Grounds contractors who look after parks, campuses and business estates need one machine that can mow a lawn in the morning and sweep the paths beside it in the afternoon, with nobody walking behind it. It is a battery-powered outdoor robot that mows, sweeps, vacuums up what it loosens and empties itself. A person must also be able to stand on it and drive it by hand between sites. It is sold and serviced through grounds-care dealers.

It works in rain, dust and wet grass among the public, and is hosed down afterwards. It must turn round in a dead-end path. This is a premium machine: lost working days hurt the buyer more than the price does, so wearing parts must be quick to reach.

| Need | Target or limit |
|---|---|
| Volume | 1,000 a year |
| Cutting width; cutting height | at least 800 mm; 30 to 100 mm |
| Sweeping width | at least 950 mm |
| Size, without a rider | at most 1,800 long, 1,200 wide, 1,350 mm high |
| Mass with battery | at most 450 kg |
| Collected load, emptied without hands | 30 kg, at least 55 litres |
| Rider | 120 kg |
| Slope; kerb | 20 degrees; 100 mm |
| Travel speed on the level | at least 2.5 m/s |
| Mixed work on one charge | 4 h, at a mean draw of 3 kW |
| Electrical parts | IP66 |
| Blades at rest after a stop, or after power fails | within 5 s |
| Rear wheels, from dealers' stock | 18 x 8.5-10 turf tyre, rim with four holes on a 101.6 mm circle |

**Design reasoning**

**Turning, climbing and carrying a rider**

The dead-end path settles the steering. A steered axle with 40 degrees of lock, at the 1,184 mm wheelbase I end up with, turns on a radius of 1,184 / tan 40° = 1.4 m. Two rear wheels driven in opposite directions turn the machine about the middle of its own axle, so I drive the rear and let two casters trail in front. The casters sweep about 1.4 m to one side and the brush stands 0.54 m out on the other, so a half turn takes a path about 2 m wide. The brief names no width, so I ask the buyer for the narrowest.

The hardest pull is the 20 degree slope with rider and full box. My weight list comes to about 490 kg, already over the target. With 30 kg of load and 120 kg of rider, the slope pulls 640 x 9.81 x sin 20° = 2,150 N. On the given 229 mm tyre radius that is 246 N m a wheel, before rolling drag. A gearless hub motor would have to give all of that itself. I take an 8.2 N m frameless motor and a bought 28:1 planetary gearbox: 8.2 x 28 x 0.94 = 216 N m rated, with 400 N m peak set by the gearbox. The climb therefore runs above the rating. A 16 N m spring-applied brake on the motor shaft holds 448 N m at the wheel. At 127 rpm the wheel travels at 3.0 m/s.

Each wheel stands 127 mm outboard of the middle of its 8 mm chassis rail. I allow 2,300 N a wheel, so 292 N m tries to twist each rail, and 730 N m in a 2.5 g bump. Two 4 mm webs join the rails ahead of and behind the motors and carry that moment across.

The casters sit on a beam that rocks 6 degrees each way on a 25 mm pin, so four wheels stay on uneven ground. Beyond that the beam meets two ribbed stop arms.

The rider stands on a folding platform hung on one 20 mm pin through both rails. At the mat's rear edge, 205 mm behind the pin, 1,180 N is held by a stop bar 45 mm from the pin. Each pin end carries (1,180 x 205 / 45 + 1,180) / 2 = 3.28 kN. Over the 8 mm from the middle of the side plate to the middle of the rail, that bends the pin to about 36 MPa, counting the threaded holes in its ends. With all the load on one end in a 2.5 g bump it is 36 x 2 x 2.5 = 180 MPa, below the 225 at which even S235 yields in a 20 mm bar.

**Blades below, battery above**

A deck ahead of the casters would be easier to reach, but its 521 mm on top of 1,602 mm breaks the length limit. Moving casters and battery back to make room for it would shorten the battery's lever about the rear axle, which I need against the rider: 1,080 N of battery at 710 mm gives 766 N m, and the rider at the mat's edge takes 525 N m. So the deck hangs between the axles with the 110 kg battery over it.

Three 318 mm blades, with the middle one forward, overlap by 20 mm and cut 914 mm. One motor with a belt would need 4.2 kW and a belt that survives wet clippings, and it could not easily turn one blade the other way. I put a motor on each spindle: 3 N m at 4,500 rpm, 1.4 kW. The right blade turns against the other two, so both outer blades sweep rearward on their inner sides, towards the chute.

Two cross shafts, tied together, lift the deck on four hangers. With the cranks level, 52 kg on a 141 mm crank is 72 N m, or about 850 N at the 85 mm lever. The actuator is set to cut off at 2,000 N. It pulls through curved slots, so the ground can push the deck up, but the actuator cannot press it down.

**One fan, and a box without a floor**

Two 368 mm disc brushes throw litter to a 400 by 72 mm intake. A second fan for the clippings would add 1.26 kW to a 3 kW budget, so a flap switches one fan between intake and deck. The fan's full 2 kPa on a 303 by 122 mm flap makes 4.5 N m, and its servo gives 5, or 8 at its peak. I expect about 0.33 m³/s, which is 24 m/s in the 190 by 72 mm riser.

A trapdoor under the box would drop the load on the wheel motors. Instead the box has no floor. It stands on a fixed curved pan and swings back 70 degrees about a shaft near its top, pushing the load off the pan's rear edge. With a friction coefficient of 0.5, 30 kg at 498 mm asks 73 N m. The actuator's 2,000 N on its shortest arm, 57 mm, gives 113 N m. The box's own weight adds to the load late in the swing, when the arm is longer.

**Making a thousand a year**

Chassis, deck and ducts are mostly S235 plate, laser-cut, bent or rolled, and welded: no tools to pay off, provided the pieces stay flat or simply bent. Apart from the PP fenders, the big covers are moulded in ASA for sunlight, with draft, even walls and screw bosses along the mould's opening. The hood and roof cover share four M6 screws in 8 mm holes, because large mouldings shrink unevenly. Blade and fan motors share one die-cast A380 housing, 4,000 a year. Its seats for stator and bearing are machined afterwards.

Wheels, gearboxes, frameless motors, brakes, actuators, battery, inverters and sensors are bought. Wheel motors have 17 mm cables in M25 glands; blade motors have 12 mm cables in M20 glands, hanging in loops long enough for the deck's travel.

Assembly starts with the welded frame, then lift shafts, beam, drives and casters. Duct and deck go in from below and the box from behind. Inverters, covers, bumper and rear wheels follow, then the battery from above, the shelf of electronics on top of it, and hood and roof cover last. For service those two lift off once the plug-on beacon and four screws are out and the roof's cables are unplugged, a hatch opens the fan's outlet, and each brush comes off by a hand knob. Each blade hangs on one M10 bolt, but that is reached from below, 150 mm off the ground, so how a dealer raises the machine is still to be worked out.

**Against the brief**

- Cutting: met, 914 mm wide against 800 and 26 to 114 mm high against 30 to 100. But below 85 mm the brushes must come off, because their tufts reach under the deck's skirt. That takes a person between mowing and sweeping, so I ask the buyer whether it will do. If not, brushes and skirt must be set apart.
- Sweeping width: met from edge to edge with new bristles, about 990 mm against 950. The brushes span 1,080 mm but lean 7 degrees forward, so only their front arcs touch the ground at the lifts' lowest reach, 7.5 mm past their first touch. There, 5 mm of wear leaves 944 mm, which misses the need, so the brush lifts must reach 10 mm lower still, on guide rods 10 mm longer. Bristles worn by 20 mm would then touch the ground up to 128 mm to each side of the brush's axis, which would make 2 x (358 + 128) = 972 mm. The arcs start about 220 mm from the middle, or 230 when worn, but the intake ends at 200. That leaves an unbrushed strip on each side, and I still have to work out how to close it. Worn bristles are to be tested.
- Size: met. It is 1,602 mm long, or 1,737 with the casters swung forward in reverse, 1,085 wide and about 1,200 high, against 1,800, 1,200 and 1,350.
- Mass: missed, about 490 kg against 450. Duct and box weigh 25 kg and must become aluminium, which saves 17. Steel nuts and the box's steel shaft are welded to them now, so I still have to work out other joints, and whether a thin aluminium duct bears the grit and the fan's weight. The other 23 kg has to be found, with whatever the rollers, spray and bumper asked for below add.
- Load: 62 litres against 55, met. Tipping 30 kg of wet clippings is to be tested.
- Rider: missed on the slope, though the platform pin holds. The stop bar's bending and the balance on the full slope are to be tested. A rider can tip the machine backwards there, so its rear must get anti-tip rollers that fold away with the platform, clear of kerbs and within the present length. Fixed to the platform, rollers 50 mm off the ground would stand 120 mm out behind its hinge when it is stowed, where the length leaves 25, so I still have to work out a linkage that folds them.
- Slope: not shown. It is within peak torque but 14 % over the rating, before rolling drag. How long the motors may climb like that must be worked out, or a higher gear ratio taken. Heating and grip are to be tested.
- Kerb: missed from a standstill. With about 0.9 kN on each 152 mm radius caster, a square start needs 0.9 x 2.75 = 2.5 kN a caster, 5 kN in all, and the drives push 3.5 kN at most. Climbing with a run-up is to be tested, without a rider. The rear tyres would need a grip of 1.47 on the kerb's edge, so I ask the buyer whether ramps left at its crossings will do, as nobody walks along to lay them. With deck and brushes raised, the lowest steel clears 112 mm.
- Speed: met, 3.0 m/s against 2.5.
- Run time: not shown. 51.2 V x 254 Ah = 13 kWh, 4.3 h at 3 kW if the battery is drained; the 4 h take 92 % of it. Its maker must state what is usable when it is cold or aged, and if that is less, the battery must grow. Blades and fan at full rating draw 5.5 kW, which leaves 2.4 h, so the mean draw is to be tested.
- IP66: battery, inverters, computer and cameras are rated IP67, which covers dust and immersion but not a hose's jets. The linear actuators, brush motors, main fuse, distribution box, stop button, key switch, aerial and beacon with its pole state no rating yet and must be ordered to IP66, because a plain cover lets those jets in. All these and my own motor housings, with O-rings and lip seals, are to be tested.
- Blade stop: 0.010 kg m² x 471 rad/s / 8 N m = 0.6 s under power. Without power, relays short the motors through resistors. I estimate 3 s of the 5 allowed, to be tested.
- Rear wheels: met, four M12 on 101.6 mm.
- Volume: flat, bent and moulded pieces suit 1,000 a year. Tools and price are not costed.

Two more needs are missed: vacuuming up all that the robot loosens, and working safely among the public. The box has slots but no filter, so fine dust passes. People breathe it, so a water spray at the brushes must bind it. Two nozzles of 0.2 litres a minute would use 24 litres an hour, so the tank's size, place and mass are still to be worked out. The bumper tube stands behind the casters, so it feels only what overhangs them. Lidar, radar and cameras must guard the rest. They can miss a child, so the bumper must move ahead of the casters' swing, into the 1,800 - 1,737 = 63 mm of length left. Its 35 mm tube and 25 mm of travel just fit there, but its stays would reach 400 mm ahead of guides that stand 64 mm apart, and could jam when a corner is hit. I still have to work out their guiding, and a height at which the tube feels a child but doesn't blind the radar.

The mass savings, lower reach of the brush lifts, closing of the unbrushed strips, rollers, spray, new bumper and a way to raise the machine aren't in the model that follows yet, nor are the missing IP66 ratings in its parts list. Release waits until all of them are drawn and tested, the motors' climbing time and the battery's usable charge are settled, the other tests above are passed and the buyer has agreed to the ramps, the brushes' removal and the path's width.

design.py (build123d, millimetres) builds the pieces and their assembly, and ends with product, the parts list, where each made piece names the folder of its shop programs. Part 1 of 6:

FILE: design.py
"""X points to the robot's left, y rearward from the rear axle, z up from the ground.
Chassis plates and covers are drawn about that origin; repeated pieces about their own."""
import math
from contextlib import contextmanager
from functools import cache

from build123d import *


SIDES = (1, -1)  # left, right
CLEAR = {3: 3.4, 4: 4.5, 5: 5.5, 6: 6.6, 8: 9, 10: 11, 12: 13.5, 16: 17.5}  # ISO 273 clearance holes
PITCH = {3: 0.5, 4: 0.7, 5: 0.8, 6: 1, 8: 1.25, 10: 1.5, 12: 1.75, 16: 2}
WELD_NUT = {5: (10, 4, 7), 6: (11, 5, 8), 8: (14, 6.5, 10.5), 10: (17, 8, 12.5)}  # DIN 929: across flats, height, hole
X, Y, Z = Vector(1, 0, 0), Vector(0, 1, 0), Vector(0, 0, 1)


def paired(spots):
    """Each spot on the left and on the right."""
    return [(s * p[0], *p[1:]) for p in spots for s in SIDES]


# ---------------------------------------------------------------- sizes

# Hood: y, height of the middle, then the upper crease, mid-shoulder and lower crease as (x, z)
HOOD_WALL = 4.2
HOOD_ROWS = [
    (-1190, 702, (146, 698), (192, 688), (238, 672)),
    (-1040, 790, (176, 784), (217, 769), (256, 747)),
    (-890, 855, (198, 848), (245, 823), (287, 790)),
    (-740, 909, (214, 902), (269, 871), (316, 832)),
    (-590, 955, (227, 950), (294, 913), (347, 868)),
    (-440, 996, (240, 992), (319, 948), (380, 894)),
    (-290, 1019, (254, 1017), (356, 957), (433, 878)),
    (-140, 1016, (262, 1014), (381, 959), (462, 880)),
    (10, 996, (262, 994), (381, 964), (456, 912)),
    (160, 973, (262, 971), (381, 957), (456, 924)),
    (310, 948, (262, 946), (381, 934), (456, 904)),
]
# Its hem from nose to tail: x, y, z, and how far the band above it leans in for each 100 of height
HEM = [(0, -1129, 721, 22), (100, -1126, 721, 22), (184, -1105, 724, 22), (250, -1046, 731, 22), (288, -950, 745, 22), (324, -780, 781, 22),
       (363, -560, 824, 24), (402, -400, 846, 24), (433, -310, 835, 16), (453, -225, 838, 10), (464, -120, 851, 10), (455, -20, 900, 22),
       (425, 82, 928, 52), (384, 140, 930, 56), (320, 172, 932, 48), (180, 196, 934, 40), (0, 200, 935, 40)]
HEM_LINE = [(-1200, 719), (-1120, 722), (-1048, 730), (-950, 745), (-780, 781), (-560, 824), (-470, 840), (-400, 845), (-310, 836), (-225, 838), (-130, 849), (-70, 864)]
HEM_TAIL = [(-38, 886), (-12, 924), (320, 938)]  # steps up over the rear lamps
SEAM = 1.5  # gap between covers
ROOF_PLATE_Z = 950
HOOD_PAN = [(196, -450, 100), (218, 142, 20)]  # sunk under the roof cover
ROOF_SCREWS_AT = paired([(125, -400), (146, 118)])  # they hold roof cover and hood, so that both come off for service
ROOF_SCREW_HOLE, ROOF_SCREW_WELL = 8, 16  # shank and flange float 1 each way, for the mouldings' shrinkage
HOOD_PINS_AT, HOOD_PIN_Z = paired([(110, -956)]), 772
HOOD_DRAIN_AT, HOOD_DRAIN = (0, -436), 12  # where the sprue is drilled out
BADGE_Y, BADGE_W, BADGE_L = -945, 112, 92

# Grey body: the front tapers to the nose and is dished round the guards; the rear is a rounded slab
PANEL_WALL = 3.5
FRONT_LEVELS = [
    (400, [(0, -1125), (115, -1124), (225, -1112), (320, -1066), (390, -975), (438, -780), (468, -560), (478, -430), (520, -230), (400, 0), (0, 60)]),
    (500, [(0, -1108), (108, -1107), (205, -1095), (290, -1052), (338, -970), (376, -780), (402, -560), (428, -430), (497, -230), (400, 0), (0, 60)]),
    (600, [(0, -1102), (104, -1101), (192, -1087), (272, -1044), (314, -965), (350, -780), (380, -560), (403, -430), (482, -230), (400, 0), (0, 60)]),
    (700, [(0, -1114), (102, -1112), (186, -1095), (257, -1042), (293, -960), (333, -780), (370, -560), (390, -430), (474, -230), (400, 0), (0, 60)]),
    (800, [(0, -1138), (100, -1134), (180, -1110), (243, -1042), (271, -955), (313, -780), (358, -560), (386, -430), (470, -230), (400, 0), (0, 60)]),
    (900, [(0, -1160), (98, -1155), (174, -1124), (230, -1042), (250, -950), (292, -780), (345, -560), (384, -430), (468, -230), (400, 0), (0, 60)]),
]
SLAB_LEVELS = [
    (390, [(0, -1400), (280, -1300), (380, -950), (399, -650), (408, -350), (415, -120), (415, 10), (405, 85), (378, 136), (320, 166), (180, 188), (0, 192)]),
    (960, [(0, -1400), (300, -1300), (420, -950), (440, -650), (448, -350), (451, -120), (446, 10), (430, 88), (396, 142), (330, 173), (180, 194), (0, 198)]),
]
TUCK = [(-420, 380), (-215, 562), (135, 610), (260, 625)]  # below this line the slab turns in over the wheel
NOSE_SEAM = [(-1012, 568), (-925, 680), (-925, 900)]
SIDE_EDGE = [(-965, 488), (-895, 424, 90), (-286, 424), (-198, 542, 20), (-131, 525)]
REAR_SEAM = [(-131, 525), (-63, 762), (-42, 800), (-38, 960)]
NOSE_BOTTOM = 580
CHIN_LEVELS = [
    (560, [(0, -1123), (105, -1121), (196, -1099), (256, -1042), (288, -975), (250, -850), (0, -800)]),
    (614, [(0, -1134), (105, -1132), (200, -1112), (278, -1058), (292, -975), (250, -850), (0, -800)]),
    (664, [(0, -1086), (100, -1080), (172, -1035), (232, -1002), (262, -945), (230, -860), (0, -820)]),
]
LAMP_POCKET = [(124, 645, 20), (185, 625, 60), (326, 645), (326, 704), (124, 677, 60)]
LAMP_DEPTH, LAMP_BAR_X, LAMP_END = 20, 122, [(-1036, 610), (-955, 715)]
PROJECTORS = [(146, -1088, 659), (190, -1076, 660), (234, -1053, 665)]
PROJECTOR_D, LAMP_RIBS, LAMP_RIB_H = 26, [(168, -1078), (212, -1060), (252, -1026)], 8  # the ribs part the lamp into cells
DEPTH_CAMERA_AT, DEPTH_CAMERA_W, DEPTH_CAMERA_H, BEZEL = (0, -1119, 700), 110, 28, 4
NOSE_CAMERA_AT, CAMERA_D = (0, -1138, 602), 14
NOSE_SCREWS_AT = paired([(80, 597), (140, 597)])
NOSE_SEAT_Y = -1102
BAR_BOARD_Y, BAR_BOARD_Z, BAR_SCREW_X = -1092, 661, 105
POD_FOOT = [(-50, 845), (-66, 766), (-150, 775), (-288, 806), (-288, 826)]
POD_TOP = [(-58, 843), (-73, 786), (-150, 798), (-232, 813), (-232, 825)]
POD_X, SIDE_CAMERA_AT = 469, (469, -136, 817)
POD_DENT = [(-278, 814), (-278, 764), (-160, 766), (-160, 788)]
SIDE_BOSSES = [(320, -900, 566), (277, -900, 715), (404, -275, 606), (411, -275, 720)]  # x is the seat
CORNER_BOSSES = [(408, -28, 660), (418, -28, 830)]
CORNER_X = 203  # the grass box closes the rear between the corner panels
REAR_PANEL, REAR_NOTCH_LAP = (304, 622, 788), 6  # outer edge, bottom, top: steel, behind a notch in each corner panel
REAR_DEPTH_AT, REAR_CAMERA_AT, CHARGE_AT = (228, 705), (275, 740), (273, 680)
TAIL_LAMP = [(-30, 884), (200, 880), (200, 926), (-6, 921)]
TAIL_LED_AT, TAIL_LED_X = (0, 40, 903), 439
BOSS_D, BOSS_PILOT = 10, 3.8  # for 4.8 thread-forming screws

# Truss guards and bumper
GUARD_ORIGIN, GUARD_NORMAL = (415, -530, 539), (1, -0.1, 0.09)
GUARD_FRAME = [(0, 0, 32), (170, 258, 32), (-470, 80, 26), (-392, 0, 34)]  # rearward and up from the origin
GUARD_STRUTS = [((-95, 0), (-192, 157)), ((-342, 0), (-255, 140))]
GUARD_BAR, STRUT_BAR, GUARD_LIP, GUARD_WALL = 16, 12, 11, 3
WINDOW_MARGIN, BEAD_W, BEAD_H = 27, 5.5, 6  # a raised frame runs round each mesh window
GUARD_BOSSES = [(383, -415, 772), (383, -560, 539), (350, -880, 539)]  # x is the seat inside the panel
BUMPER_D, BUMPER_WALL, BUMPER_BEND = 35, 2, 72
BUMPER_PATH = [(346, -962, 637), (346, -1052, 589), (205, -1147, 558)]
SLEEVE_FROM, SLEEVE_TO, SLEEVE_W = -18, 52, 52  # along the bumper's end
BUMPER_END = 14  # it ends so far short, for its travel
MESH_T, MESH_HOLE, MESH_PITCH = 1, 5, 10

# Roof cover
ROOF_WALL = 3
ROOF_FOOT, ROOF_LEAN = [(248, -517, 175), (298, -200, 400), (258, 172, 30)], 0.75
ROOF_LINE = [(-560, 996), (-470, 1005), (-380, 1024), (-290, 1036), (-170, 1031), (-40, 1009), (100, 990), (220, 974)]
ROOF_TRAY, ROOF_TRAY_Z = [(178, -458, 105), (196, -215, 50)], 988
HUMP_FOOT, HUMP_TOP, HUMP_Z = [(150, -372, 12), (165, 10, 12)], [(126, -228, 8), (128, -170, 8)], 1057
PEDESTAL_FOOT, PEDESTAL_TOP, PEDESTAL_Z = (67, -368, -215), (54, -346, -238), 1089
LIDAR_Y, LIDAR_D, LIDAR_TOP = -292, 66, 1139
JOYSTICKS_AT, CONSOLE_Z = paired([(198, 84)]), 999
GRIP_LEAD_Y, ROOF_DRAINS_AT = -34, paired([(60, -420)])  # a grip's cable spigot keeps it from turning
STOP_AT, KEY_AT, KEY_Z, RAIN_AT = (82, 104), (0, 108), 992, (-82, 104)
BEACON_AT, BEACON_TOP, BEACON_STALK = (312, 57), 1195, 26
POLE_D, POLE_Z, POLE_SCREW_Z = 18, (6, 75), 60  # the beacon plugs onto a pole on the roof plate

# Fenders, wheel covers, shield
AXLE_Z, TRACK, TYRE_W = 229, 646, 224  # 18 x 8.5-10 turf tyres
FENDER_WALL, FENDER_X = 3, (200, 412, 436)  # seat, crease, lip
FENDER_LINE = [(-262, 362), (-158, 506, 45), (112, 505, 80), (236, 350, 90), (238, 280)]
FENDER_ARCH, FENDER_BEAD = 243, (9, 1.2)  # the bead round the arch: width, height
FENDER_SCREWS_AT = [(-120, 526), (60, 525), (-232, 440)]
COVER_R, COVER_X, COVER_SPOKES = 139, 428, 6
SHIELD_Y, SHIELD_SHOULDER, SHIELD_TIP = -1177, 466, (228, -1104, 497)
SHIELD_EDGE = [(0, 326, 40), (62, 362), (128, 380, 30), (202, 464), (232, 502)]
SHIELD_SCREWS_AT, SHIELD_SLOT_AT, SHIELD_SLOT = paired([(46, 380)]), (34, 361), (18, 5)
RADAR_Z, RADAR_W, RADAR_H, RADAR_Y = 496, 164, 124, -1183

# Chassis: welded from laser-cut S235
RAIL_X, RAIL_T, RAIL_TOP = 192, 8, 480
RAIL_OUT = RAIL_X + RAIL_T
TRAY_T, TRAY_X, TRAY_FRONT, TRAY_REAR = 6, 275, -1096, -460
TRAY_TOP, TRAY_LIP = RAIL_TOP + TRAY_T, -1030
TRAY_WAYS, TRAY_WAY_D, RAIL_WAY, RAIL_WAY_D = [(x, -1020) for x in (0, 95, -95)], 60, (-940, 440), 34  # for the blade motors' cables and plugs
WALL_T, FRONT_WALL_Y, BOX_WALL_Y = 3, -925, -247  # rear faces of the two bulkheads
CHEEK_T, CHEEK_REAR, STAY_Y = 8, 160, 0
ROOF_PLATE_T, ROOF_PLATE_X, GRIP_SOCKET = 6, 214, (23, 28, 36)  # bore, outside, length
FRONT_WINDOW, SIDE_WINDOW, ROOF_WINDOW, WINDOW_R = (-105, 105, 700, 772), (208, 345, 568, 790), (-75, 75, -388, -340), 15  # for the looms
CROSS_T, CROSS_Y = 6, -1102
YOKE_Y, YOKE_STOP_Z, YOKE_X = -1160, 451.8, (98, 146)
YOKE_RIB_X, YOKE_RIB_T = 128, 12  # behind the shield
AXLE_WEB_Y, AXLE_WEB_Z, AXLE_WEB_T = 92, (128, 322), 4  # two webs box the drives in between the rails, as an axle beam
BUMPER_STAY_X, BUMPER_TRAVEL, BUMPER_GUIDE_Y = 160, 25, -1038  # the bumper slides back on two sprung stays until their collars meet the cross plate
STAY_D, STAY_STEM_D, STAY_COLLAR_D, STAY_THREAD = 20, 12, 28, 14
SPRING_WIRE, SPRING_D, SPRING_COILS, SPRING_FREE, SPRING_L = 1.8, 18, 8, 66, 54  # 3.1 N/mm: 38 N at rest, 116 N at the stop
REBOUND_L, FLAG_L, FLAG_T = 6, 23, 4  # a flag on each stay rests on a rubber ring, behind its switch
SWITCH_D, SWITCH_L, SWITCH_GAP = 12, 45, 1.5  # inductive, and on while it sees steel within 2.5
RADAR_SCREWS_AT = paired([(48, RADAR_Z)])
MAST_TOP, MAST_T, MAST_REAR, MAST_CAMERA_Z = 1085, 3, -246, 1042
MAST_SCREWS_AT, LIDAR_PCD = paired([(26, -312)]), 46

# Front beam and casters
PIVOT_Z, PIVOT_D, ROCK = 380, 25, 6
PIVOT_PLATE_Y, PIVOT_PLATE_T, PIVOT_TUBE_D, PIVOT_BUSH_L = -984, 12, 40, 21.5  # the pivot reaches back to a plate of its own
BEAM_Y, BEAM_DEPTH, BEAM_Z, BEAM_T, BEAM_KNEE = -1128, 48, (382, 436), 4, 196
BEAM_BEND, BEAM_BOSS = 95, (10, 20, 8)  # a lashing eye in each knee: bore, outside, length
STEM_X, STEM_Y, STEM_D, STEM_TUBE_D, STEM_TUBE_Z = 328, -1252, 25, 62, (347, 460)
STEM_BEARING_Z, CUP_PRESS, SHIM_T = (356, 443.75), 0.04, 0.5  # two 30205, back to back; the shim under the cap sets their play
FORK_T, FORK_TOP, FORK_INSIDE = 8, 344, 164
CASTER_R, CASTER_W, TRAIL = 152, 150, 68
GUSSET_T, GUSSET_Y, SPACER_BORE = 6, -56, 17.5
CORNER_SCREWS_AT, CORNER_SPACER_L = [(264, -1192), (284, -1211)], 20
CORNER_RIDGE, CORNER_BLEND = [(-1132, 501), (-1270, 464)], 11

# Deck and its lift
DECK_W, DECK_T, DECK_TOP, DECK_LOW = 946.6, 4, 268, 144
DECK_X = DECK_W / 2 - DECK_T
DECK_EDGE = [(88, -1080, 8), (DECK_X, -848, 8), (DECK_X, -559, 110), (150, -559)]
WING_X, WING_ROOT, WING_L, WING_ANGLE = (86, 146), 6, 28, 25  # a tab behind each end of the blade
CUT_W, BLADE_L, BLADE_W, BLADE_T, BLADE_Z = 914.4, 318, 50, 5, 150  # drawn raised for transport; it cuts at 26 to 114
SPINDLES = [(0, -900), *paired([((CUT_W - BLADE_L) / 2, -735)])]
GUARD_WHEEL_R, GUARD_WHEEL_Z, GUARD_WHEEL_HUB, WHEEL_BUSH_D, WHEEL_BUSH_L = 61, 192, 62, 16, 63
CORNER_WHEEL_Y, NOSE_WHEEL_Y, NOSE_CHEEK_X = -955, -1146, 64
LIFT_SHAFTS, LIFT_Z, SHAFT_D, END_THREAD = (-763, -452), 362, 25, 20
CRANK_HUB_D, CRANK_HUB_L, CRANK_SPIGOT, CROSS_PIN_Z = 40, 48, 32, 36  # welded in each crank and pinned through its shaft
CRANK, CRANK_X, LINK_T = (-133, 46), 325, 8
SLOT_PIN_L, SLOT_PLAY = 40, 1  # a slotted fork is narrower than its screw's shoulder, so that the nut leaves the pin free to slide
LEVER_L, LEVER_LEAN, LEVER_X, TIE_X, FORK_LEVER_X = 85, 26, 150, 159, (SLOT_PIN_L - SLOT_PLAY - LINK_T) / 2
FREE_LIFT = 64  # degrees of slot in the fork levers: the ground can push the deck up from any cut to the transport height
HANGER_L, PIN_D, PIN_HOLE = 94, 10, 10.3
CLEVIS_INSIDE, CLEVIS_L, FLOAT = SLOT_PIN_L - SLOT_PLAY - 2 * DECK_T, 34, 24  # the deck can ride up a bump by FLOAT
CHUTE_X, CHUTE_MOUTH, CHUTE_PLATE_Z = 152.5, (270, 328), (165, 428)  # inside
CHUTE_END, CHUTE_LEAN = (-372, 300), 13  # its plate leans along the arc on which the drag links lower the deck
BAFFLE_R, BAFFLE_T, BAFFLE_TAIL = BLADE_L / 2 + 9, 2.5, 12  # each blade runs in a chamber that opens towards the chute
FRONT_BAFFLE, REAR_BAFFLE, MIDDLE_BAFFLE = (-77, 60), (118, 18), (-90, 104)  # degrees about the spindle: middle, and to each side
SCOOP = [(CHUTE_X, -563.7), (164.5, -626)]  # peels the clippings off an outer blade into the chute
SHEAR_PIN_R, SHEAR_PIN_D, SHEAR_PIN_L, SHEAR_PIN_IN = 15, 5, 12, 8  # two drive each blade, so that its bolt takes no torque
DRAG_PIVOT, DRAG_EYE, DRAG_X = (-1070, 322), (-618, 300), 187
ACTUATOR_SHUT, LIFT_OUT, LIFT_STROKE, LUG_H, LUG_X = 235, 5, 86, 41.6, 11  # the actuators have 125 of stroke
BUSH_BOLTS = 37.5  # UFL005 flange bearing, from its middle

# Drives and motors
PRESS, SLIP, CAST_STOCK = 0.015, 0.03, 0.8  # over a bearing's size on shafts and under it in housings; the play of a hub or a floating ring
WAVE_GAP, SEAT_LEAD = 2, 0.8  # a wave washer preloads each motor's floating bearing; lead-in of the seats
ROTOR_SEAT, SEAL_CHAMFER = 25.04, 2.05  # the chamfer squeezes a 1.5 O-ring by a quarter
DRIVE_PCD, DRIVE_BOLTS, DRIVE_D, DRIVE_L, TIE_PCD, DRIVE_LUG_H, REDUCER_FLANGE_T = 150, 6, 123, 84, 131, 18, 20
DRIVE_STATOR, DRIVE_STACK, DRIVE_RATIO = 115, (22, 72), 28
DRIVE_PILOT, DRIVE_PILOT_L, PILOT_RING, DRIVE_TIP = 60, 6, 70, -28  # the reducer's ring reaches through the rail and centres the motor
END_R, END_BEARING_Z, BRAKE_Z = 80, DRIVE_L - 3.5, DRIVE_L + 13
TIE_THREAD, BRAKE_THREAD = 7.6, 8.4  # tapped past the screws' ends by the tap's lead
BRAKE_D, BRAKE_PCD, BRAKE_L, BRAKE_HUB = 128, 112, 48.4, (0.3, 20.3)
SUN_KEY, BRAKE_KEY = (14, 5, 3, 16, -17), (19, 6, 3.5, 14, BRAKE_Z + 10.3)  # DIN 6885: shaft, width, depth in the shaft, length, middle
CLIP_GROOVE, CLIP_W, ENCODER_L, READER_SCREWS_AT = 18, 1.3, 18, paired([(14, -33.4)])  # DIN 471 for 19
BRAKE_COVER_L, COVER_FLANGE_T, COVER_PCD, COVER_SEAL_R = 70.5, 4, 150, 69
HUB_FACE, HUB_PCD, FREEWHEEL_R = 178, 101.6, 22  # four M12 wheel bolts; the freewheel knob stands under the wheel cover
MOTOR_R, MOTOR_PCD, MOTOR_STATOR, MOTOR_STACK, MOTOR_H = 100, 184, 160, (13, 31), 57
SPINDLE_END, BLADE_EDGE, BEVEL = -50, 85, 30
HUB_TOP, HUB_R, HUB_KEY, HUB_SCREW_Z = -27, 20, (25, 8, 2.5, 12, -41), -43  # a hub slides on; its set screw stands in a keyway
MOTOR_SPIGOT_Z, MOTOR_LEAD_AT, DRIVE_LEAD_AT, BRAKE_LEAD_AT = 10, (0, 64), (0, -70, 23), (11, -23)
MOTOR_GLAND, MOTOR_CABLE, MOTOR_PADS = 20, 12, 8  # M20 x 1.5, for a hybrid cable
DRIVE_GLAND, DRIVE_PAD = 25, 17  # M25 x 1.5; half the width of its pad

# Brushes
BRUSH_AT, BRUSH_TILT, BRUSH_R, BRUSH_DROP, BRUSH_LIFT = (358, -424, 68), 7, 184, 43.5, 80
BRUSH_WEAR = 10  # it can go down so much further, to rest on its bristles by its own weight
BUFFER_D, BUFFER_L, BUFFER_STUD = 20, 20, 10  # the gearmotor hangs on four rubber buffers, and swings 30 aside under 300 N at the disc
KNOB_D, KNOB_H, KNOB_SCREW = 40, 14, 16  # the brush comes off by hand
CARRIER_Z, CARRIER_T, BRUSH_PCD, CARRIER_WAY_D = 126, 6, 84, 22
GUIDE_MID, GUIDE_X, GUIDE_SPAN, GUIDE_D, GUIDE_L, PUSHER_X = 88, -76, 46, 16, 222, -118  # from the brush's axis
BRACKET_Z, BRACKET_T, BRACKET_W = (224, 334), 6, 84
POST_AT, POST_L = (20, 63), 105

# Suction, grass box and platform
DUCT_Y, INTAKE_W, INTAKE_DEPTH, DUCT_T, DUCT_LOW = -250, 400, 72, 3, 112
DUCT_FRONT = DUCT_Y - 2 * DUCT_T - INTAKE_DEPTH
RISER_X, FAN_Z, FAN_R, FAN_EYE, SCROLL_W, FAN_PLATE_T = 96, 690, 140, 150, 92, 4
SCROLL_LINE = [(44, 149), (153, 149, 105), (153, -163, 150), (-179, -163, 160), (-179, 215, 50), (40, 215, 3), (40, 152)]  # the fan turns as the blades do, which tightens its bolt
OUTLET, OUTLET_WALL = (-128, 32, FAN_Z + 135, FAN_Z + 215), 2  # box section 160 x 80
NECK_X, NECK_Z, RISER_Z = 154, (140, 166, 320), 430  # the intake narrows to the flap, and above it to the riser
PORT_Z, PORT_SILL, PORT_RIM = (146, 292), 180, 10  # the chute blows in here at every height of cut
PORT_SEAL, PORT_GAP = 12, 2.3  # the chute's plate stands clear in transport, and squeezes the foam by 2.5 to 4.9 while it mows
FLAP_AT, FLAP_X, FLAP_L, FLAP_T, FLAP_SHAFT_D = (DUCT_FRONT + 13.3, 178), 151.5, 122, 3, 10  # upright it shuts the port; laid back it shuts the intake
FLAP_LEAN, FLAP_SWING, FLAP_SCREWS_X, FLAP_PIN_X, FLAP_PIN_D = 1, 33.5, (-110, 0, 110), 162, 4
SERVO_X, SERVO_SCREWS_AT = NECK_X + 1 + WELD_NUT[5][1], [(46, 6), (46, 66)]
HATCH, HATCH_SCREWS_AT = (-112, 16, FAN_Z + 122, FAN_Z + 202), [(x, FAN_Z + 162) for x in (-126, 30)]  # to clear the fan and its outlet
FAN_DISC_Z, FAN_DISC_T, FAN_HUB_END, FAN_VANE_END, POST_BORE = -31, 6, -57, -89, 10
SCROLL_BOLTS_AT = [(140, FAN_Z - 150), (-165, FAN_Z - 152), (-175, FAN_Z + 209), (138, FAN_Z + 134)]
CURTAIN_X, CURTAIN_T, CURTAIN_TOP, CURTAIN_SCREW_Z, SIDE_CURTAIN_SCREWS = 185, 4, 140, 126, (-16, 16)  # the curtains stay clear of the bristles
DUCT_SCREWS_AT, CURTAIN_SCREWS_AT = paired([(130, 552), (130, 800)]), [(x, CURTAIN_SCREW_Z) for x in (-150, 0, 150)]
DUMP_AT, DUMP_CRANK, DUMP_LEAN, DUMP_X = (120, 886), 80, 45, 237  # the box swings through 70 degrees
DUMP_CRANK_T, DUMP_LUG_Z, DUMP_STROKE, FAN_VANES = 15, 830, 90, 6
LUG_W, LUG_RIB_T = 48, 6
BOX_T, BOX_X = 2, 187
MOUTH_SEAL_T, MOUTH_SQUEEZE = 8, 2.5
BOX_TOP, BOX_REAR = 914, 205
BOX_LINE = [(-206, 528), (-75, BOX_TOP, 5), (130, BOX_TOP, 5), (BOX_REAR, 740, 5), (BOX_REAR, 400.5)]  # 62 litres; it has no floor, and stands on the pan
PAN_R, PAN_ANGLE, PAN_REAR, LIP = 498, 44, 222, 12  # curved about the box's shaft; it ends behind the stowed platform
SLOT_W, SLOT_PITCH = 3, 6  # the air leaves by screens in all four walls, 0.21 m2 at 1.6 m/s; the plain top turns the jet down along them
WALL_SCREEN = (-168, 168, [(152, 212), (232, 322), (330, 412)])  # in the walls' frames: from, to, and the rows of slots
SIDE_SCREEN = (24, 132, [(570, 675), (683, 790)])  # behind the cheeks' windows
SILL_X, SILL_REAR, SILL_T = 318, 265, 4
PLATFORM_AT, PLATFORM_T, PLATFORM_X, PLATFORM_OFFSET, PLATFORM_L, STOP_BAR = (240, 170), 6, 191, 32.5, 210, 45
PLATFORM_PIN_D, PLATFORM_BUSH_D = 20, 23  # one pin through both rails
CATCH_R, CATCH_HOLE, CATCH_TRAVEL = 40, 7, 6  # an index plunger keeps it stowed
MAT, MAT_T, STOW_SWITCH_AT = (-140, 140, 65, 205), 8, (-160, 248)  # a mat senses the rider, a switch the stowed platform
STOW_GAP = 0.8  # with the platform on its stop bar; the plunger's play opens it to 2

# Electrics
BATTERY_X, BATTERY_Y, BATTERY_H = 260, (-905, -515), 262
BATTERY_FEET = paired([(240, -889), (240, -570)])
SHELF_Z, SHELF_BOSS, SHELF_T = TRAY_TOP + BATTERY_H, 6, 5
SHELF_SCREWS_AT = paired([(215, -785), (205, -545)])
INVERTER_HOLES = 68
BLADE_INVERTERS, DRIVE_INVERTER_AT, FAN_INVERTER_AT = [(x, 590) for x in (0, 125, -125)], (-125, 610), (-125, 745)  # the converter faces the fan's inverter
BLADE_BRAKE_AT = (222, 590)
COMPUTER_AT, CONTROLLER_AT, SAFETY_AT, CONTACTOR_AT, FUSE_AT = (-118, -630), (112, -630), (142, -760), (-45, -785), (145, -820)
SHELF_HOLES = {COMPUTER_AT: 102, CONTROLLER_AT: 88, SAFETY_AT: 50, CONTACTOR_AT: 118, FUSE_AT: 50}  # each unit's two screws, from its middle
BOARD_L, BOARD_W, BOARD_T, BOARD_Z = 136, 92, 1.6, 9
BOARD_HOLES = [(x, y) for x in (-62, 62) for y in (-40, 40)] + [(-12, 18), (16, -18)]
BAR_BOARD_L, BAR_BOARD_W = 2 * BAR_SCREW_X + 14, 22

# Bought units
RIM_R, TREAD_DEPTH, TREAD_BLOCKS, TREAD_ROWS = 127, 5, 44, 7
CASTER_RIM_R, TUFTS, TUFT_D, BRUSH_DISC_R = 86, 36, 4, 115
GEARMOTOR_D, GEARMOTOR_Z, PUSHER_L, PUSHER_HOLES = 112, 28, 210, 28
EYE_W, FORK_HEAD_L, EAR_T = 13, 60, 4
INVERTER_W, INVERTER_H = 100, 45
TERMINALS_AT, BATTERY_PLUG_AT = [(160, -868), (-130, -868)], (-205, 690)  # battery: plus and minus; the plug for charge, pilot, data and key in its rear face
CASE_H, CASE_WALL, CASE_SCREWS_AT = 65, 3, [(x, y) for x in (-70, 70) for y in (-57, 57)]
REAR_WAYS, FRONT_WAYS, FEED_WAY, CASE_WAY_Z = [8 * k - 52 for k in range(14)], [12 * k - 20 for k in range(7)], -34, 54  # the leads are laid into slit seals from above, with their plugs on
PLUG_Y, PLUG_H, INLET_X, INLET_PITCH = 28, 7, -44, 7.2  # first pins of the JST XH rows, and of the XT60 inlet
AERIAL_AT, GRUB_Z = (82, -199), 22.5

HERE = Location()
NAMED_SIDES = ((1, "left"), (-1, "right"))

STEEL, ASA = "mild steel S235", "ASA"
GREEN_PLASTIC, GREY_PLASTIC, BLACK_PLASTIC = "#b5d40c plastic", "#45484c plastic", "#2a2c2f plastic"
GREEN_PAINT, GREY_PAINT, BLACK_PAINT = "#a9c80c paint", "#5c5c5e paint", "#232426 paint"
DARK_STEEL, RUBBER = "blackened steel", "black rubber"
REAR_WHEEL = "turf tyre 18 x 8.5-10 on a steel rim, 4 holes on 101.6"
CASTER_WHEEL = "smooth flat-free caster wheel 304 x 150, steel hub for two 6203"
DISC_BRUSH = "side brush 370, nylon bristles in a polypropylene disc, 20 mm D bore"
REDUCER = "two-stage planetary wheel gearbox 28:1, 400 N m, keyed bore 14, sealed motor pilot 60, oil-filled, with a pull-out freewheel knob for towing"
DRIVE_MOTOR = "frameless torque motor 115 x 50 with rotor hub, wound for 48 V 2 kW, 8.2 N m, 23 peak, Hall sensors"
BLADE_MOTOR = "frameless torque motor 160 x 18 with rotor hub, 48 V 1400 W, 3 N m, 8 peak, Hall sensors"
BRAKE = "spring-applied holding brake with encoder mount, 24 V 30 W, 16 N m, 128 x 48.4, keyed bore 19"
ENCODER = "magnetic shaft encoder, 32 mm pole ring with set screws for a 12 mm shaft, and screw-on reader"
ACTUATOR = "electric linear actuator 24 V 5 A, 4000 N, 12 mm/s, stroke 125, self-locking, CAN driver with position feedback, force limit and stop input built in"
PUSHER = "in-line linear actuator 24 V 1.5 A, 500 N, 15 mm/s, stroke 100, self-locking, CAN driver with position feedback and stop input built in"
GEARMOTOR = "sealed brushless gearmotor 24 V 100 W, 25:1, 120 rpm, 7 N m, CAN driver with stop input built in"
SERVO = "sealed servo motor 24 V 1 A, 5 N m, 60 degrees a second, hollow 10 mm output, CAN driver with stop input built in, IP67"
TAPER_BEARING = "taper roller bearing 30205, 25 x 52 x 16.25"
FLANGE_BEARING = "oval flanged bearing unit UFL005, shaft 25, bolts 75 apart, with locking collar"
ENCLOSURE = "die-cast enclosure 160 x 106 x 68 with lid, gasket and slit cable seals, IP66"
GUARD_WHEEL = "anti-scalp wheel 122 x 50, hub 62, with steel spanner bush 16 x 63 for M10"
STOP_BUTTON = "sealed emergency stop switch for a 22 mm hole, low 30 mm head, two NC contacts"
PLUNGER = "spring-loaded index plunger M12 x 1.5 with a 6 mm pin and pull knob"
BEACON = "amber LED beacon lamp 24 V 5 W on a plug-on stalk for an 18 mm pole"


# ---------------------------------------------------------------- drawing aids

def side_plane(x):
    """Sketch in (y, z); the normal is +x."""
    return Plane.YZ.offset(x)


def cross_plane(y):
    """Sketch in (x, z); the normal is -y."""
    return Plane.XZ.offset(-y)


def level(z):
    return Plane.XY.offset(z)


def polar(r, degrees):
    return r * math.cos(math.radians(degrees)), r * math.sin(math.radians(degrees))


def ring_of(r, count, start=0):
    return [polar(r, start + 360 * k / count) for k in range(count)]


def both_sides(half):
    """A symmetric outline from the corners of its +x half."""
    return [*half, *[(-p[0], *p[1:]) for p in reversed(half) if p[0]]]


def rounded_path(corners, closed=True):
    """Lines and tangent arcs through (point, radius) corners."""
    turns = []
    for k, (p, r) in enumerate(corners):
        if not r or not closed and k in (0, len(corners) - 1):
            turns.append((p, None, p))
            continue
        back, on = (corners[k - 1][0] - p).normalized(), (corners[(k + 1) % len(corners)][0] - p).normalized()
        half = math.radians(back.get_angle(on)) / 2
        turns.append((p + back * (r / math.tan(half)), p + (back + on).normalized() * (r / math.sin(half) - r), p + on * (r / math.tan(half))))
    edges = []
    for k, (a, middle, b) in enumerate(turns):
        if middle is not None:
            edges.append(Edge.make_three_point_arc(a, middle, b))
        if (closed or k < len(turns) - 1) and (turns[(k + 1) % len(turns)][0] - b).length > 1e-6:
            edges.append(Edge.make_line(b, turns[(k + 1) % len(turns)][0]))
    return Wire(edges)


def turning(corners):
    """1 if the corners run anticlockwise, else -1."""
    return math.copysign(1, sum(a[0] * b[1] - a[1] * b[0] for a, b in zip(corners, [*corners[1:], corners[0]])))


def outline(corners):
    """A face through corners (u, v) or (u, v, radius)."""
    return Face(rounded_path([(Vector(*p[:2]), p[2] if len(p) > 2 else 0) for p in corners[::int(turning(corners))]]))


def inset(corners, by, closed=True):
    """The corners moved inward (on an open line: to its left); radii follow."""
    way, moved = turning(corners) if closed else 1, []
    for k, p in enumerate(corners):
        here = Vector(*p[:2])
        a, b = here - Vector(*corners[k - 1][:2]), Vector(*corners[(k + 1) % len(corners)][:2]) - here
        if not closed:
            a, b = b if k == 0 else a, a if k == len(corners) - 1 else b
        a, b = a.normalized(), b.normalized()
        q = here + Z.cross(a + b) * (way * by / (1 + a.dot(b)))
        radius = p[2] if len(p) > 2 else 0
        moved.append((q.X, q.Y, radius and max(radius - by * way * math.copysign(1, a.cross(b).Z), 0.5)))
    return moved


def oblong(u0, u1, v0, v1, r=0):
    return [(u0, v0, r), (u1, v0, r), (u1, v1, r), (u0, v1, r)]


def prism(plane, corners, depth):
    return Solid.extrude(plane * outline(corners), plane.z_dir * depth)


def tapered(plane, *sections):
    """A ruled body through (height above the plane, corners) sections."""
    return Solid.make_loft([plane.offset(h) * outline(c).outer_wire() for h, c in sections], ruled=True)


def block(x0, x1, y0, y1, z0, z1):
    return Solid.make_box(x1 - x0, y1 - y0, z1 - z0, Plane((x0, y0, z0)))


def rod(at, way, length, d, far_d=None):
    plane = Plane(Vector(at), z_dir=Vector(way))
    return Solid.make_cone(d / 2, far_d / 2, length, plane) if far_d else Solid.make_cylinder(d / 2, length, plane)


def turned(profile):
    """A body of revolution about z from (radius, z) corners."""
    return Solid.revolve(Plane.XZ * outline(profile), 360, Axis.Z)


def facing(at, way):
    """A place whose z axis points along way."""
    return Location(Plane(Vector(at), z_dir=Vector(way)))


def mirrored(part):
    with BuildPart() as other:
        add(part.mirror(Plane.YZ))
    return other.part


def hull(levels, wall=0.0, ruled=False):
    """A smooth upright body through plan outlines (z, [(x, y) from the front's middle round the left side to the rear's middle]), moved in by wall."""
    rings = [[Vector(-x, y, z) for x, y in half[:0:-1]] + [Vector(x, y, z) for x, y in half] for z, half in levels]
    guide, knots = rings[len(rings) // 2], [0.0]
    for a, b in zip(guide, guide[1:]):
        knots.append(knots[-1] + (b - a).length)
    wires = []
    for k, ring in enumerate(rings):
        below, above, points = rings[max(k - 1, 0)], rings[min(k + 1, len(rings) - 1)], []
        curve = Edge.make_spline(ring, [-X, -X], parameters=knots, scale=False).geom_adaptor()
        for i, p in enumerate(ring):
            inward = Z.cross(Vector(curve.DN(knots[i], 1))).normalized()
            rise = above[i] - below[i]
            points.append(p + inward * (wall * math.hypot(1, rise.dot(inward) / rise.Z)))
        wires.append(Wire([Edge.make_spline(points, [-X, -X], parameters=knots, scale=False)]))
    return Solid.make_loft(wires, ruled)


def hollowed(outer, inner, keep):
    """The wall between two nested bodies, as far as it lies in keep."""
    skins = [face for body in (outer, inner) for face in (body.shell() & keep).faces()]
    rims = [rim for face in (keep.shell() & outer).faces() for rim in (face - inner).faces()]
    return Solid(Shell(skins + rims)).fix()


def bend_radius(t):
    return t if t < 6 else t + 2


def flange(a, b, out, up, t, leg, shape=None):
    """A right-angle bend and its leg. a and b lie on the inside face where the bend starts; out points off the plate, up along the leg.
    shape: the leg's corners, along a to b and along up from the end of the bend."""
    a, b, r = Vector(a), Vector(b), bend_radius(t)
    width, along = (b - a).length, (b - a).normalized()
    section = [(-4, 0), (r, 0, r), (r, r + 1), (r + t, r + 1), (r + t, -t, r + t), (-4, -t)]
    bend = Solid.extrude(Plane(a, x_dir=out, z_dir=out.cross(up)) * outline(section), b - a)
    face = Plane(a + out * r + up * r, x_dir=along, z_dir=along.cross(up)) * outline(shape or [(0, 0), (width, 0), (width, leg, 5), (0, leg, 5)])
    return bend + Solid.extrude(face, out * t)


def strip(line, t):
    """The section of a folded strip about its middle line; radii are those of that line."""
    return outline(inset(line, t / 2, closed=False) + inset(line, -t / 2, closed=False)[::-1])


def drilled(spots, way, d, depth):
    """Holes from spots along way, to be subtracted."""
    return [rod(Vector(p) - way * 0.5, way, depth + 1, d) for p in spots]


def tapped(spots, way, d, depth):
    """Blind threads at the major diameter, each over the rest of its tap drill's hole."""
    r, core, deep = d / 2, round(d - PITCH[d], 1) / 2, depth + 3 * PITCH[d]
    hole = turned([(0, 0), (r, 0), (r, depth), (core, depth), (core, deep), (0, deep + 0.6 * core)])
    return [facing(p, way) * hole for p in spots]


def circles(spots, d):
    """Round holes as faces, to be subtracted from a sketch."""
    return [Face(Wire.make_circle(d / 2, Plane((*p[:2], 0)))) for p in spots]


def flat_piece(corners, t, *holes, plane=Plane.XY):
    """A plate with its holes (faces), from the plane along its normal."""
    with BuildPart() as plate:
        with BuildSketch(plane):
            add(outline(corners))
            for group in holes:
                add(group, mode=Mode.SUBTRACT)
        extrude(amount=t)
    return plate.part


def round_piece(profile):
    """A turned piece from its (radius, z) corners."""
    with BuildPart() as piece:
        with BuildSketch(Plane.XZ):
            add(outline(profile))
        revolve(axis=Axis.Z)
    return piece.part


def sleeve(bore, outer, z0, z1, c=0.0):
    """The profile of a plain ring, its outer edges broken by c."""
    rim = [(outer / 2 - c, z0), (outer / 2, z0 + c), (outer / 2, z1 - c), (outer / 2 - c, z1)] if c else [(outer / 2, z0), (outer / 2, z1)]
    return [(bore / 2, z0), *rim, (bore / 2, z1)]


def key_shape(w, length, height):
    """A DIN 6885 A key along z, standing on x = 0."""
    with BuildSketch(Plane.YZ) as slot:
        SlotOverall(length, w, rotation=90)
    return Solid.extrude(slot.sketch.face(), X * height)


def d_hole(d, flat):
    """A hole with one flat, towards +v."""
    return Face(Wire.make_circle(d / 2)) & outline(oblong(-d, d, -d, flat))


def frame_at(at, x, z):
    return Location(Plane(Vector(at), x_dir=Vector(x), z_dir=Vector(z)))

# ---------------------------------------------------------------- covers

@cache
def hood_crown(wall):
    """Bonnet and shoulders, moved in by wall."""
    wires = []
    for k, (y, middle, a, m, b) in enumerate(HOOD_ROWS):
        before, after = HOOD_ROWS[max(k - 1, 0)], HOOD_ROWS[min(k + 1, len(HOOD_ROWS) - 1)]
        run = after[0] - before[0]
        upper, lower = (a[1] - m[1]) / (m[0] - a[0]), (m[1] - b[1]) / (b[0] - m[0])
        falls = [1.5 * upper - 0.5 * lower, (upper + lower) / 2, 1.5 * lower - 0.5 * upper]
        drops = [wall * math.hypot(1, fall, (after[i][1] - before[i][1] + fall * (after[i][0] - before[i][0])) / run) for i, fall in zip((2, 3, 4), falls)]
        top = wall * math.hypot(1, (after[1] - before[1]) / run)
        shoulder = [(a[0] - (drops[0] - top) / max(falls[0], 0.2), a[1] - top), (m[0], m[1] - drops[1]), (b[0], b[1] - drops[2]), (b[0] + 70, b[1] - drops[2] - 84 * falls[2])]
        left, right = ([Vector(s * x, y, z) for x, z in shoulder] for s in SIDES)
        feet = [Vector(p.X, y, 520) for p in (left[-1], right[-1])]
        wires.append(Wire([Edge.make_spline([right[0], Vector(0, y, middle - top), left[0]], parameters=[0, 1, 2]), Edge.make_spline(left, parameters=[0, 1, 2, 3]), Edge.make_line(left[-1], feet[0]),
                           Edge.make_line(*feet), Edge.make_line(feet[1], right[-1]), Edge.make_spline(right[::-1], parameters=[0, 1, 2, 3])]))
    return Solid.make_loft(wires)


@cache
def hood_band(wall):
    """The leaning band above the hem, all round."""
    levels = []
    for height in (690, 1040):
        half = []
        for k, (x, y, z, lean) in enumerate(HEM):
            along = X if k == 0 else -X if k == len(HEM) - 1 else (Vector(HEM[k + 1][:2]) - Vector(HEM[k - 1][:2])).normalized()
            p = Vector(x, y) + Z.cross(along) * ((height - z) * lean / 100)
            half.append((p.X, p.Y))
        levels.append((height, half))
    return hull(levels, wall, ruled=True)


@cache
def above_hem(lift=0.0):
    line = [Vector(-700, y, z + lift) for y, z in HEM_LINE]
    tail = [line[-1], *(Vector(-700, y - lift / 2, z + lift) for y, z in HEM_TAIL), Vector(-700, HEM_TAIL[-1][0], 1300), Vector(-700, line[0].Y, 1300), line[0]]
    return Solid.extrude(Face(Wire([Edge.make_spline(line), *(Edge.make_line(a, b) for a, b in zip(tail, tail[1:]))])), X * 1400)


@cache
def hood_body(wall):
    pan = inset(both_sides(HOOD_PAN), -wall)
    return (hood_crown(wall) & hood_band(wall)) - tapered(level(ROOF_PLATE_Z + HOOD_WALL - wall), (0, pan), (100, inset(pan, -5)))


def hood_badge():
    """The raised pad for the maker's mark."""
    pad = prism(level(700), oblong(-BADGE_W / 2, BADGE_W / 2, BADGE_Y - BADGE_L / 2, BADGE_Y + BADGE_L / 2, 12), 300)
    return (pad & hood_crown(-1.5)) - hood_crown(HOOD_WALL / 2)


def hood_badge_core():
    """Keeps the wall even under the pad."""
    pad = inset(oblong(-BADGE_W / 2, BADGE_W / 2, BADGE_Y - BADGE_L / 2, BADGE_Y + BADGE_L / 2, 12), HOOD_WALL)
    return prism(level(770), pad, 200) & hood_crown(HOOD_WALL - 1.5)


def hood_pegs():
    """Hollow pegs that sit in the front bulkhead's rubber sockets."""
    return [(rod((x, y, HOOD_PIN_Z), Z, 110, 15, 18) & hood_crown(HOOD_WALL / 2)) - (rod((x, y, HOOD_PIN_Z), Z, 110, 11.4, 9.4) & hood_crown(HOOD_WALL - 0.6)) for x, y in HOOD_PINS_AT]


def hood_openings():
    """The way for mast, cables and console, the screw holes, and the beacon's hole."""
    way = both_sides([(92, -396, 20), (150, -300, 20), (150, 50, 10), (214, 50, 4), (214, 104, 4), (122, 104, 6), (122, 132, 6)])
    return [tapered(level(900), (0, inset(way, -1)), (200, inset(way, 3))), *(rod((*p, 900), Z, 200, ROOF_SCREW_HOLE) for p in ROOF_SCREWS_AT), rod((*BEACON_AT, 900), Z, 200, BEACON_STALK + 3.5, BEACON_STALK - 1)]


def make_hood():
    with BuildPart() as hood:
        add(hollowed(hood_body(0), hood_body(HOOD_WALL), above_hem()))
        add([hood_badge(), *hood_pegs()])
        add([hood_badge_core(), *hood_openings(), rod((*HOOD_DRAIN_AT, 900), Z, 200, HOOD_DRAIN)], mode=Mode.SUBTRACT)
    return hood.part


@cache
def body_front(wall):
    return hull(FRONT_LEVELS, wall)


@cache
def body_slab(wall):
    return hull(SLAB_LEVELS, wall, ruled=True)


@cache
def body_tuck(wall):
    """Leans the slab in towards its lower edge, behind the wheel arch."""
    (y0, z0), (y1, z1) = TUCK[1:3]
    levels = []
    for height in (380, 960):
        half = [(x, y) for x, y in SLAB_LEVELS[0][1]]
        lean = [0.3 * (height - z0 - (z1 - z0) * (min(y, y1) - y0) / (y1 - y0)) + 10 + max(0, y0 - y) / 2.5 for x, y in half]
        levels.append((height, [(x + (x > 0) * by * min(1, x / 400) ** 2, y + by * max(0, min(1, y / 170))) for (x, y), by in zip(half, lean)]))
    return hull(levels, wall, ruled=True)


@cache
def flank(wall):
    """The left flank from nose to tail, with its camera pod."""
    keep = block(150, 600, -1080, 300, 405, 945)
    body = body_slab(wall) & keep & body_tuck(wall)
    body -= block(100, 700, -1100, -260, 402, 895) - body_front(wall)
    body -= block(100, 700, -1100, -200, 890, 990)
    dent = tapered(side_plane(428 - wall), (0, inset(POD_DENT, 3 - wall)), (30, inset(POD_DENT, -6 - wall)))
    pod = tapered(side_plane(0), (420, inset(POD_FOOT, wall - 3)), (440, inset(POD_FOOT, wall)), (POD_X - wall, inset(POD_TOP, wall * 0.7)))
    return body - dent + pod


def bosses(spots, way, within, pilot=BOSS_PILOT, d=BOSS_D, reach=60):
    """Screw bosses that run from their seats along way into a wall; within is (mid-wall body, inside body)."""
    depths = [max((hit - Vector(p)).dot(way) for hit, _ in within[1].find_intersection_points(Axis(p, way))) for p in spots]
    return [(rod(p, way, reach, d, d + reach / 30) & within[0]) - rod(p, way, depth - 0.6, pilot) for p, depth in zip(spots, depths)]


def guard_plane():
    normal = Vector(GUARD_NORMAL).normalized()
    return Plane(GUARD_ORIGIN, x_dir=(Y - normal * normal.Y).normalized(), z_dir=normal)


def guard_windows(margin, r=3):
    """The three openings between the guard's bars, margin from the bars' middles."""
    (a, b), (c, d) = GUARD_STRUTS
    heel, top, nose, toe = (p[:2] for p in GUARD_FRAME)
    return [[(*p[:2], r) for p in inset(w, margin)] for w in ([a, heel, top, b], [c, a, b, d], [toe, c, d, nose])]


def make_left_side_panel():
    edge = [*inset([NOSE_SEAM[2], NOSE_SEAM[1], NOSE_SEAM[0]], SEAM, closed=False), *SIDE_EDGE, *REAR_SEAM[1:]]
    within = flank(PANEL_WALL / 2), flank(PANEL_WALL + 0.3)
    with BuildPart() as panel:
        add((flank(0) & prism(side_plane(200), edge, 400)) - above_hem(-SEAM))
        add(flank(PANEL_WALL), mode=Mode.SUBTRACT)
        add(bosses(SIDE_BOSSES, X, within))
        for x, y, z in GUARD_BOSSES:  # seats for the guard's screws
            add(rod((x - 12, y, z), X, 40, 11, 13) & within[0])
            add(rod((x - 13, y, z), X, 60, CLEAR[5]), mode=Mode.SUBTRACT)
        for window in guard_windows(GUARD_BAR + 14)[:2]:  # air inlets behind the mesh
            add(prism(side_plane(300), [(*tuple(guard_plane().from_local_coords(p[:2]))[1:], 3) for p in window], 200), mode=Mode.SUBTRACT)
        add(rod(SIDE_CAMERA_AT, -X, 10, CAMERA_D + 0.3), mode=Mode.SUBTRACT)
    return panel.part


def make_right_side_panel():
    return mirrored(left(make_left_side_panel))


@cache
def left(make):
    return make()


def rear_notch():
    """The rear cameras and the charging socket stand in it"""
    x, low, high = REAR_PANEL
    shape = oblong(CHEEK_REAR - 30, 255, low + REAR_NOTCH_LAP, high - REAR_NOTCH_LAP)
    return tapered(side_plane(0), (RAIL_X, inset(shape, -3)), (x - REAR_NOTCH_LAP, shape))


def make_left_corner_panel():
    seam = inset(REAR_SEAM, -SEAM, closed=False)
    edge = [*seam, (280, 960), (280, seam[0][1])]
    with BuildPart() as panel:
        add((flank(0) & prism(side_plane(CORNER_X), edge, 400)) - above_hem(-SEAM))
        add([flank(PANEL_WALL), rear_notch()], mode=Mode.SUBTRACT)
        add(bosses(CORNER_BOSSES, X, (flank(PANEL_WALL / 2), flank(PANEL_WALL + 0.3)), pilot=6, d=12))  # for M5 inserts
        add(rod(Vector(TAIL_LED_AT) + X * 400, X, 80, CAMERA_D), mode=Mode.SUBTRACT)
    return panel.part


def make_right_corner_panel():
    return mirrored(left(make_left_corner_panel))


@cache
def tail_lamp_body(wall):
    return body_slab(wall - 6) & tapered(side_plane(340), (0, inset(TAIL_LAMP, wall)), (130, inset(TAIL_LAMP, wall + 2.5)))


def make_left_tail_lens():
    with BuildPart() as lens:
        add(tail_lamp_body(0) & block(352, 500, -100, 300, 800, 1000))
        add([tail_lamp_body(2), body_slab(-0.2)], mode=Mode.SUBTRACT)
    return lens.part


def make_right_tail_lens():
    return mirrored(left(make_left_tail_lens))


def lamp_reach(by):
    """All that lies ahead of the lamps' slanted ends."""
    return prism(side_plane(-400), [(-1250, 610), *inset(LAMP_END, by, closed=False), (-1250, 715)], 800)


def lamp_tunnel(by):
    """The lamps' outline, drawn back with draft."""
    shape = inset(both_sides(LAMP_POCKET), by)
    return tapered(cross_plane(-940), (0, inset(shape, 2.5)), (190, inset(shape, -1))) & lamp_reach(by)


@cache
def nose_body(wall):
    pad = both_sides([(31, 583), (62, 624)])
    body = (body_front(wall) & block(-400, 400, -1200, -880, 540, 790)) + hull(CHIN_LEVELS, wall, ruled=True)
    body += tapered(cross_plane(-1100), (0, inset(pad, wall - 2)), (-1100 - NOSE_CAMERA_AT[1] - wall, inset(pad, wall)))
    return body - (lamp_tunnel(-wall) - body_front(LAMP_DEPTH + wall))


def nose_room():
    return prism(side_plane(-400), [(-1190, NOSE_BOTTOM + 2), (-1060, NOSE_BOTTOM - 4), *NOSE_SEAM, (-1190, 900)], 800)


def make_nose():
    within = nose_body(PANEL_WALL / 2), nose_body(PANEL_WALL + 0.3)
    _, y, z = DEPTH_CAMERA_AT
    window = oblong(-DEPTH_CAMERA_W / 2, DEPTH_CAMERA_W / 2, z - DEPTH_CAMERA_H / 2, z + DEPTH_CAMERA_H / 2, 6)
    with BuildPart() as nose:
        add((nose_body(0) & nose_room()) - above_hem(-SEAM))
        add(tapered(cross_plane(y), (-11, inset(window, -BEZEL - 0.4)), (BEZEL - 1, inset(window, -BEZEL)), (BEZEL, inset(window, 1 - BEZEL))))  # the depth camera's hood
        add(nose_body(PANEL_WALL), mode=Mode.SUBTRACT)
        add(bosses([(u, NOSE_SEAT_Y, v) for u, v in NOSE_SCREWS_AT], -Y, within, reach=45))
        add(bosses(paired([(DEPTH_CAMERA_W / 2 + 10, y + 22, z)]), -Y, within, pilot=2.8, d=7, reach=30))
        for u in (BAR_SCREW_X, -BAR_SCREW_X):  # posts for the light bar's board
            add(rod((u, BAR_BOARD_Y, BAR_BOARD_Z), Y, 8.5, 6.5, 7))
            add(rod((u, BAR_BOARD_Y, BAR_BOARD_Z), Y, 20, 2.3), mode=Mode.SUBTRACT)
        add(rod((0, -1100, BAR_BOARD_Z), Y, 30, 9), mode=Mode.SUBTRACT)  # its lead
        add([rod(Vector(p) - Y * 40, Y, 110, PROJECTOR_D) for p in paired(PROJECTORS)], mode=Mode.SUBTRACT)
        add(rod(NOSE_CAMERA_AT, Y, 10, CAMERA_D + 0.3), mode=Mode.SUBTRACT)
        add(tapered(cross_plane(y + 15), (0, inset(window, -0.2)), (30, inset(window, -0.8))), mode=Mode.SUBTRACT)
    return nose.part


def lamp_layer(front, back, x0, x1, play=0.2):
    """A curved plate in the lamp pocket, between two depths below the nose's face."""
    with BuildPart() as layer:
        add(lamp_tunnel(play) & block(x0, x1, -1200, -900, 600, 720) & body_front(front))
        add(body_front(back), mode=Mode.SUBTRACT)
    return layer.part


def make_light_bar():
    return lamp_layer(0.3, 2.8, -LAMP_BAR_X, LAMP_BAR_X)


def make_left_headlamp_lens():
    return lamp_layer(0.3, 2.8, LAMP_BAR_X + 0.5, 330)


def make_right_headlamp_lens():
    return mirrored(left(make_left_headlamp_lens))


def make_left_reflector():
    with BuildPart() as reflector:
        add(lamp_layer(LAMP_DEPTH - 2.2, LAMP_DEPTH - 0.2, LAMP_BAR_X + 0.5, 330, play=0.6))
        for x, y in LAMP_RIBS:
            add(lamp_layer(LAMP_DEPTH - 2.2 - LAMP_RIB_H, LAMP_DEPTH - 1.6, x - 3, x + 3, play=3) & prism(level(600), [(x - 0.4, y - 25), (x + 0.4, y - 25), (x + 1.1, y + 15), (x - 1.1, y + 15)], 120))
        add([rod(Vector(p) - Y * 40, Y, 110, PROJECTOR_D + 1) for p in PROJECTORS], mode=Mode.SUBTRACT)
    return reflector.part


def make_right_reflector():
    return mirrored(left(make_left_reflector))


def bar_section(r, plane):
    """A round-topped bar with leaning flanks."""
    (u, v), foot = polar(r, 11), r * 1.02 + 0.195 * (GUARD_LIP + 6)
    edges = [Edge.make_three_point_arc((u, v), (0, r), (-u, v)), Edge.make_line((-u, v), (-foot, -GUARD_LIP - 6)),
             Edge.make_line((-foot, -GUARD_LIP - 6), (foot, -GUARD_LIP - 6)), Edge.make_line((foot, -GUARD_LIP - 6), (u, v))]
    return plane * Face(Wire(edges))


def sleeve_plane():
    end, bend = Vector(BUMPER_PATH[0]), Vector(BUMPER_PATH[1])
    return Plane(end, x_dir=(bend - end).normalized(), z_dir=X)


def bumper_sink():
    """How far the bumper's slanted end sinks in its sleeve when it is pushed in."""
    return BUMPER_TRAVEL * sleeve_plane().y_dir.Y


@cache
def guard_body(wall):
    path = outline(GUARD_FRAME).outer_wire()
    start = path.edges().filter_by(GeomType.LINE).sort_by(Axis.Y)[0]
    along = start.tangent_at(0.5)
    body = Solid.sweep(bar_section(GUARD_BAR - wall, Plane(start.position_at(0.5), x_dir=Z.cross(along), z_dir=along)), path)
    for a, b in GUARD_STRUTS:
        along = Vector(b) - Vector(a)
        body += Solid.extrude(bar_section(STRUT_BAR - wall, Plane(Vector(a) - Z * 0.5, x_dir=Z.cross(along).normalized(), z_dir=along)), along)
    rim = inset(GUARD_FRAME, wall - GUARD_BAR - 5)
    body += tapered(level(-GUARD_LIP - wall), (-60, inset(rim, -11)), (0, rim))
    half, middle = (SLEEVE_W + bumper_sink()) / 2, sleeve_plane().shift_origin(sleeve_plane().from_local_coords((0, bumper_sink() / 2)))
    cuff = inset(oblong(SLEEVE_FROM, SLEEVE_TO, -half, half, 6), wall)
    sleeve = tapered(middle, (-70, inset(cuff, -2)), (15 - wall / 2, cuff), (27 - wall, [(u, v * 0.78, r) for u, v, r in cuff]), (31 - wall, [(u, v * 0.42, r * 0.8) for u, v, r in cuff]))
    return (guard_plane() * body - prism(middle.offset(-90), oblong(SLEEVE_TO - 6, 200, -60, half - 5), 200)) + sleeve


def bumper_notch():
    """Where the bumper's end enters the sleeve."""
    r, sink = BUMPER_D / 2 + 1, bumper_sink()
    plane = Plane(sleeve_plane().from_local_coords((-4, 0, 0)), x_dir=sleeve_plane().y_dir, z_dir=sleeve_plane().x_dir)
    return prism(plane, [(-r - 2, -80), (r + sink + 2, -80), (r + sink, r, r - 1), (-r, r, r - 1)], SLEEVE_TO + 14)


def window_frames():
    """Their flanks lean as the bars' do."""
    floor, lean = guard_plane().offset(-GUARD_LIP), BEAD_H / 5

    def sloped(*sections):
        return [tapered(floor, *zip([h for h, _ in sections], shapes)) for shapes in zip(*(guard_windows(WINDOW_MARGIN - by, 3 + by) for _, by in sections))]

    return [a - b for a, b in zip(sloped((-1, BEAD_W), (BEAD_H, BEAD_W - lean - 0.2)), sloped((-2, 0.2), (BEAD_H + 1, lean + 0.8)))]


def make_left_guard():
    with BuildPart() as guard:
        add(guard_body(0) - body_front(-0.4))
        add(window_frames())
        add([guard_body(GUARD_WALL), bumper_notch()], mode=Mode.SUBTRACT)
        add([b - body_front(-0.2) for b in bosses([(x - 20, y, z) for x, y, z in GUARD_BOSSES], X, (guard_body(GUARD_WALL / 2), guard_body(GUARD_WALL + 3)), reach=80)])
        add([prism(guard_plane().offset(-GUARD_LIP - GUARD_WALL - 1), w, GUARD_WALL + 1.5) for w in guard_windows(WINDOW_MARGIN)], mode=Mode.SUBTRACT)
    return guard.part


def make_right_guard():
    return mirrored(left(make_left_guard))


def make_guard_mesh():
    edge = outline([(*p[:2], 14) for p in inset(GUARD_FRAME, GUARD_BAR + 1)])
    windows, half = guard_windows(WINDOW_MARGIN), MESH_HOLE / math.sqrt(2)
    spots = [((i + j % 2 / 2) * MESH_PITCH * 1.2, j * MESH_PITCH * 0.6) for i in range(-40, 15) for j in range(45)]
    holes = [Wire.make_polygon([(u - half, v), (u, v - half), (u + half, v), (u, v + half)]) for u, v in spots
             if any(len({turning([(u, v), a, b]) for a, b in zip(w, w[1:] + w[:1])}) == 1 for w in windows)]
    with BuildPart() as mesh:
        extrude(Face(edge.outer_wire(), holes), amount=MESH_T, dir=Z)
    return mesh.part


def bumper_path():
    return [tuple(sleeve_plane().from_local_coords((BUMPER_END, 0, 0))), *BUMPER_PATH[1:]]


def make_bumper():
    path = rounded_path([(Vector(p), BUMPER_BEND) for p in both_sides(bumper_path())], closed=False)
    with BuildPart() as bumper:
        with BuildSketch(Plane(bumper_path()[0], z_dir=sleeve_plane().x_dir)):
            Circle(BUMPER_D / 2)
            Circle(BUMPER_D / 2 - BUMPER_WALL, mode=Mode.SUBTRACT)
        sweep(path=path)
    return bumper.part
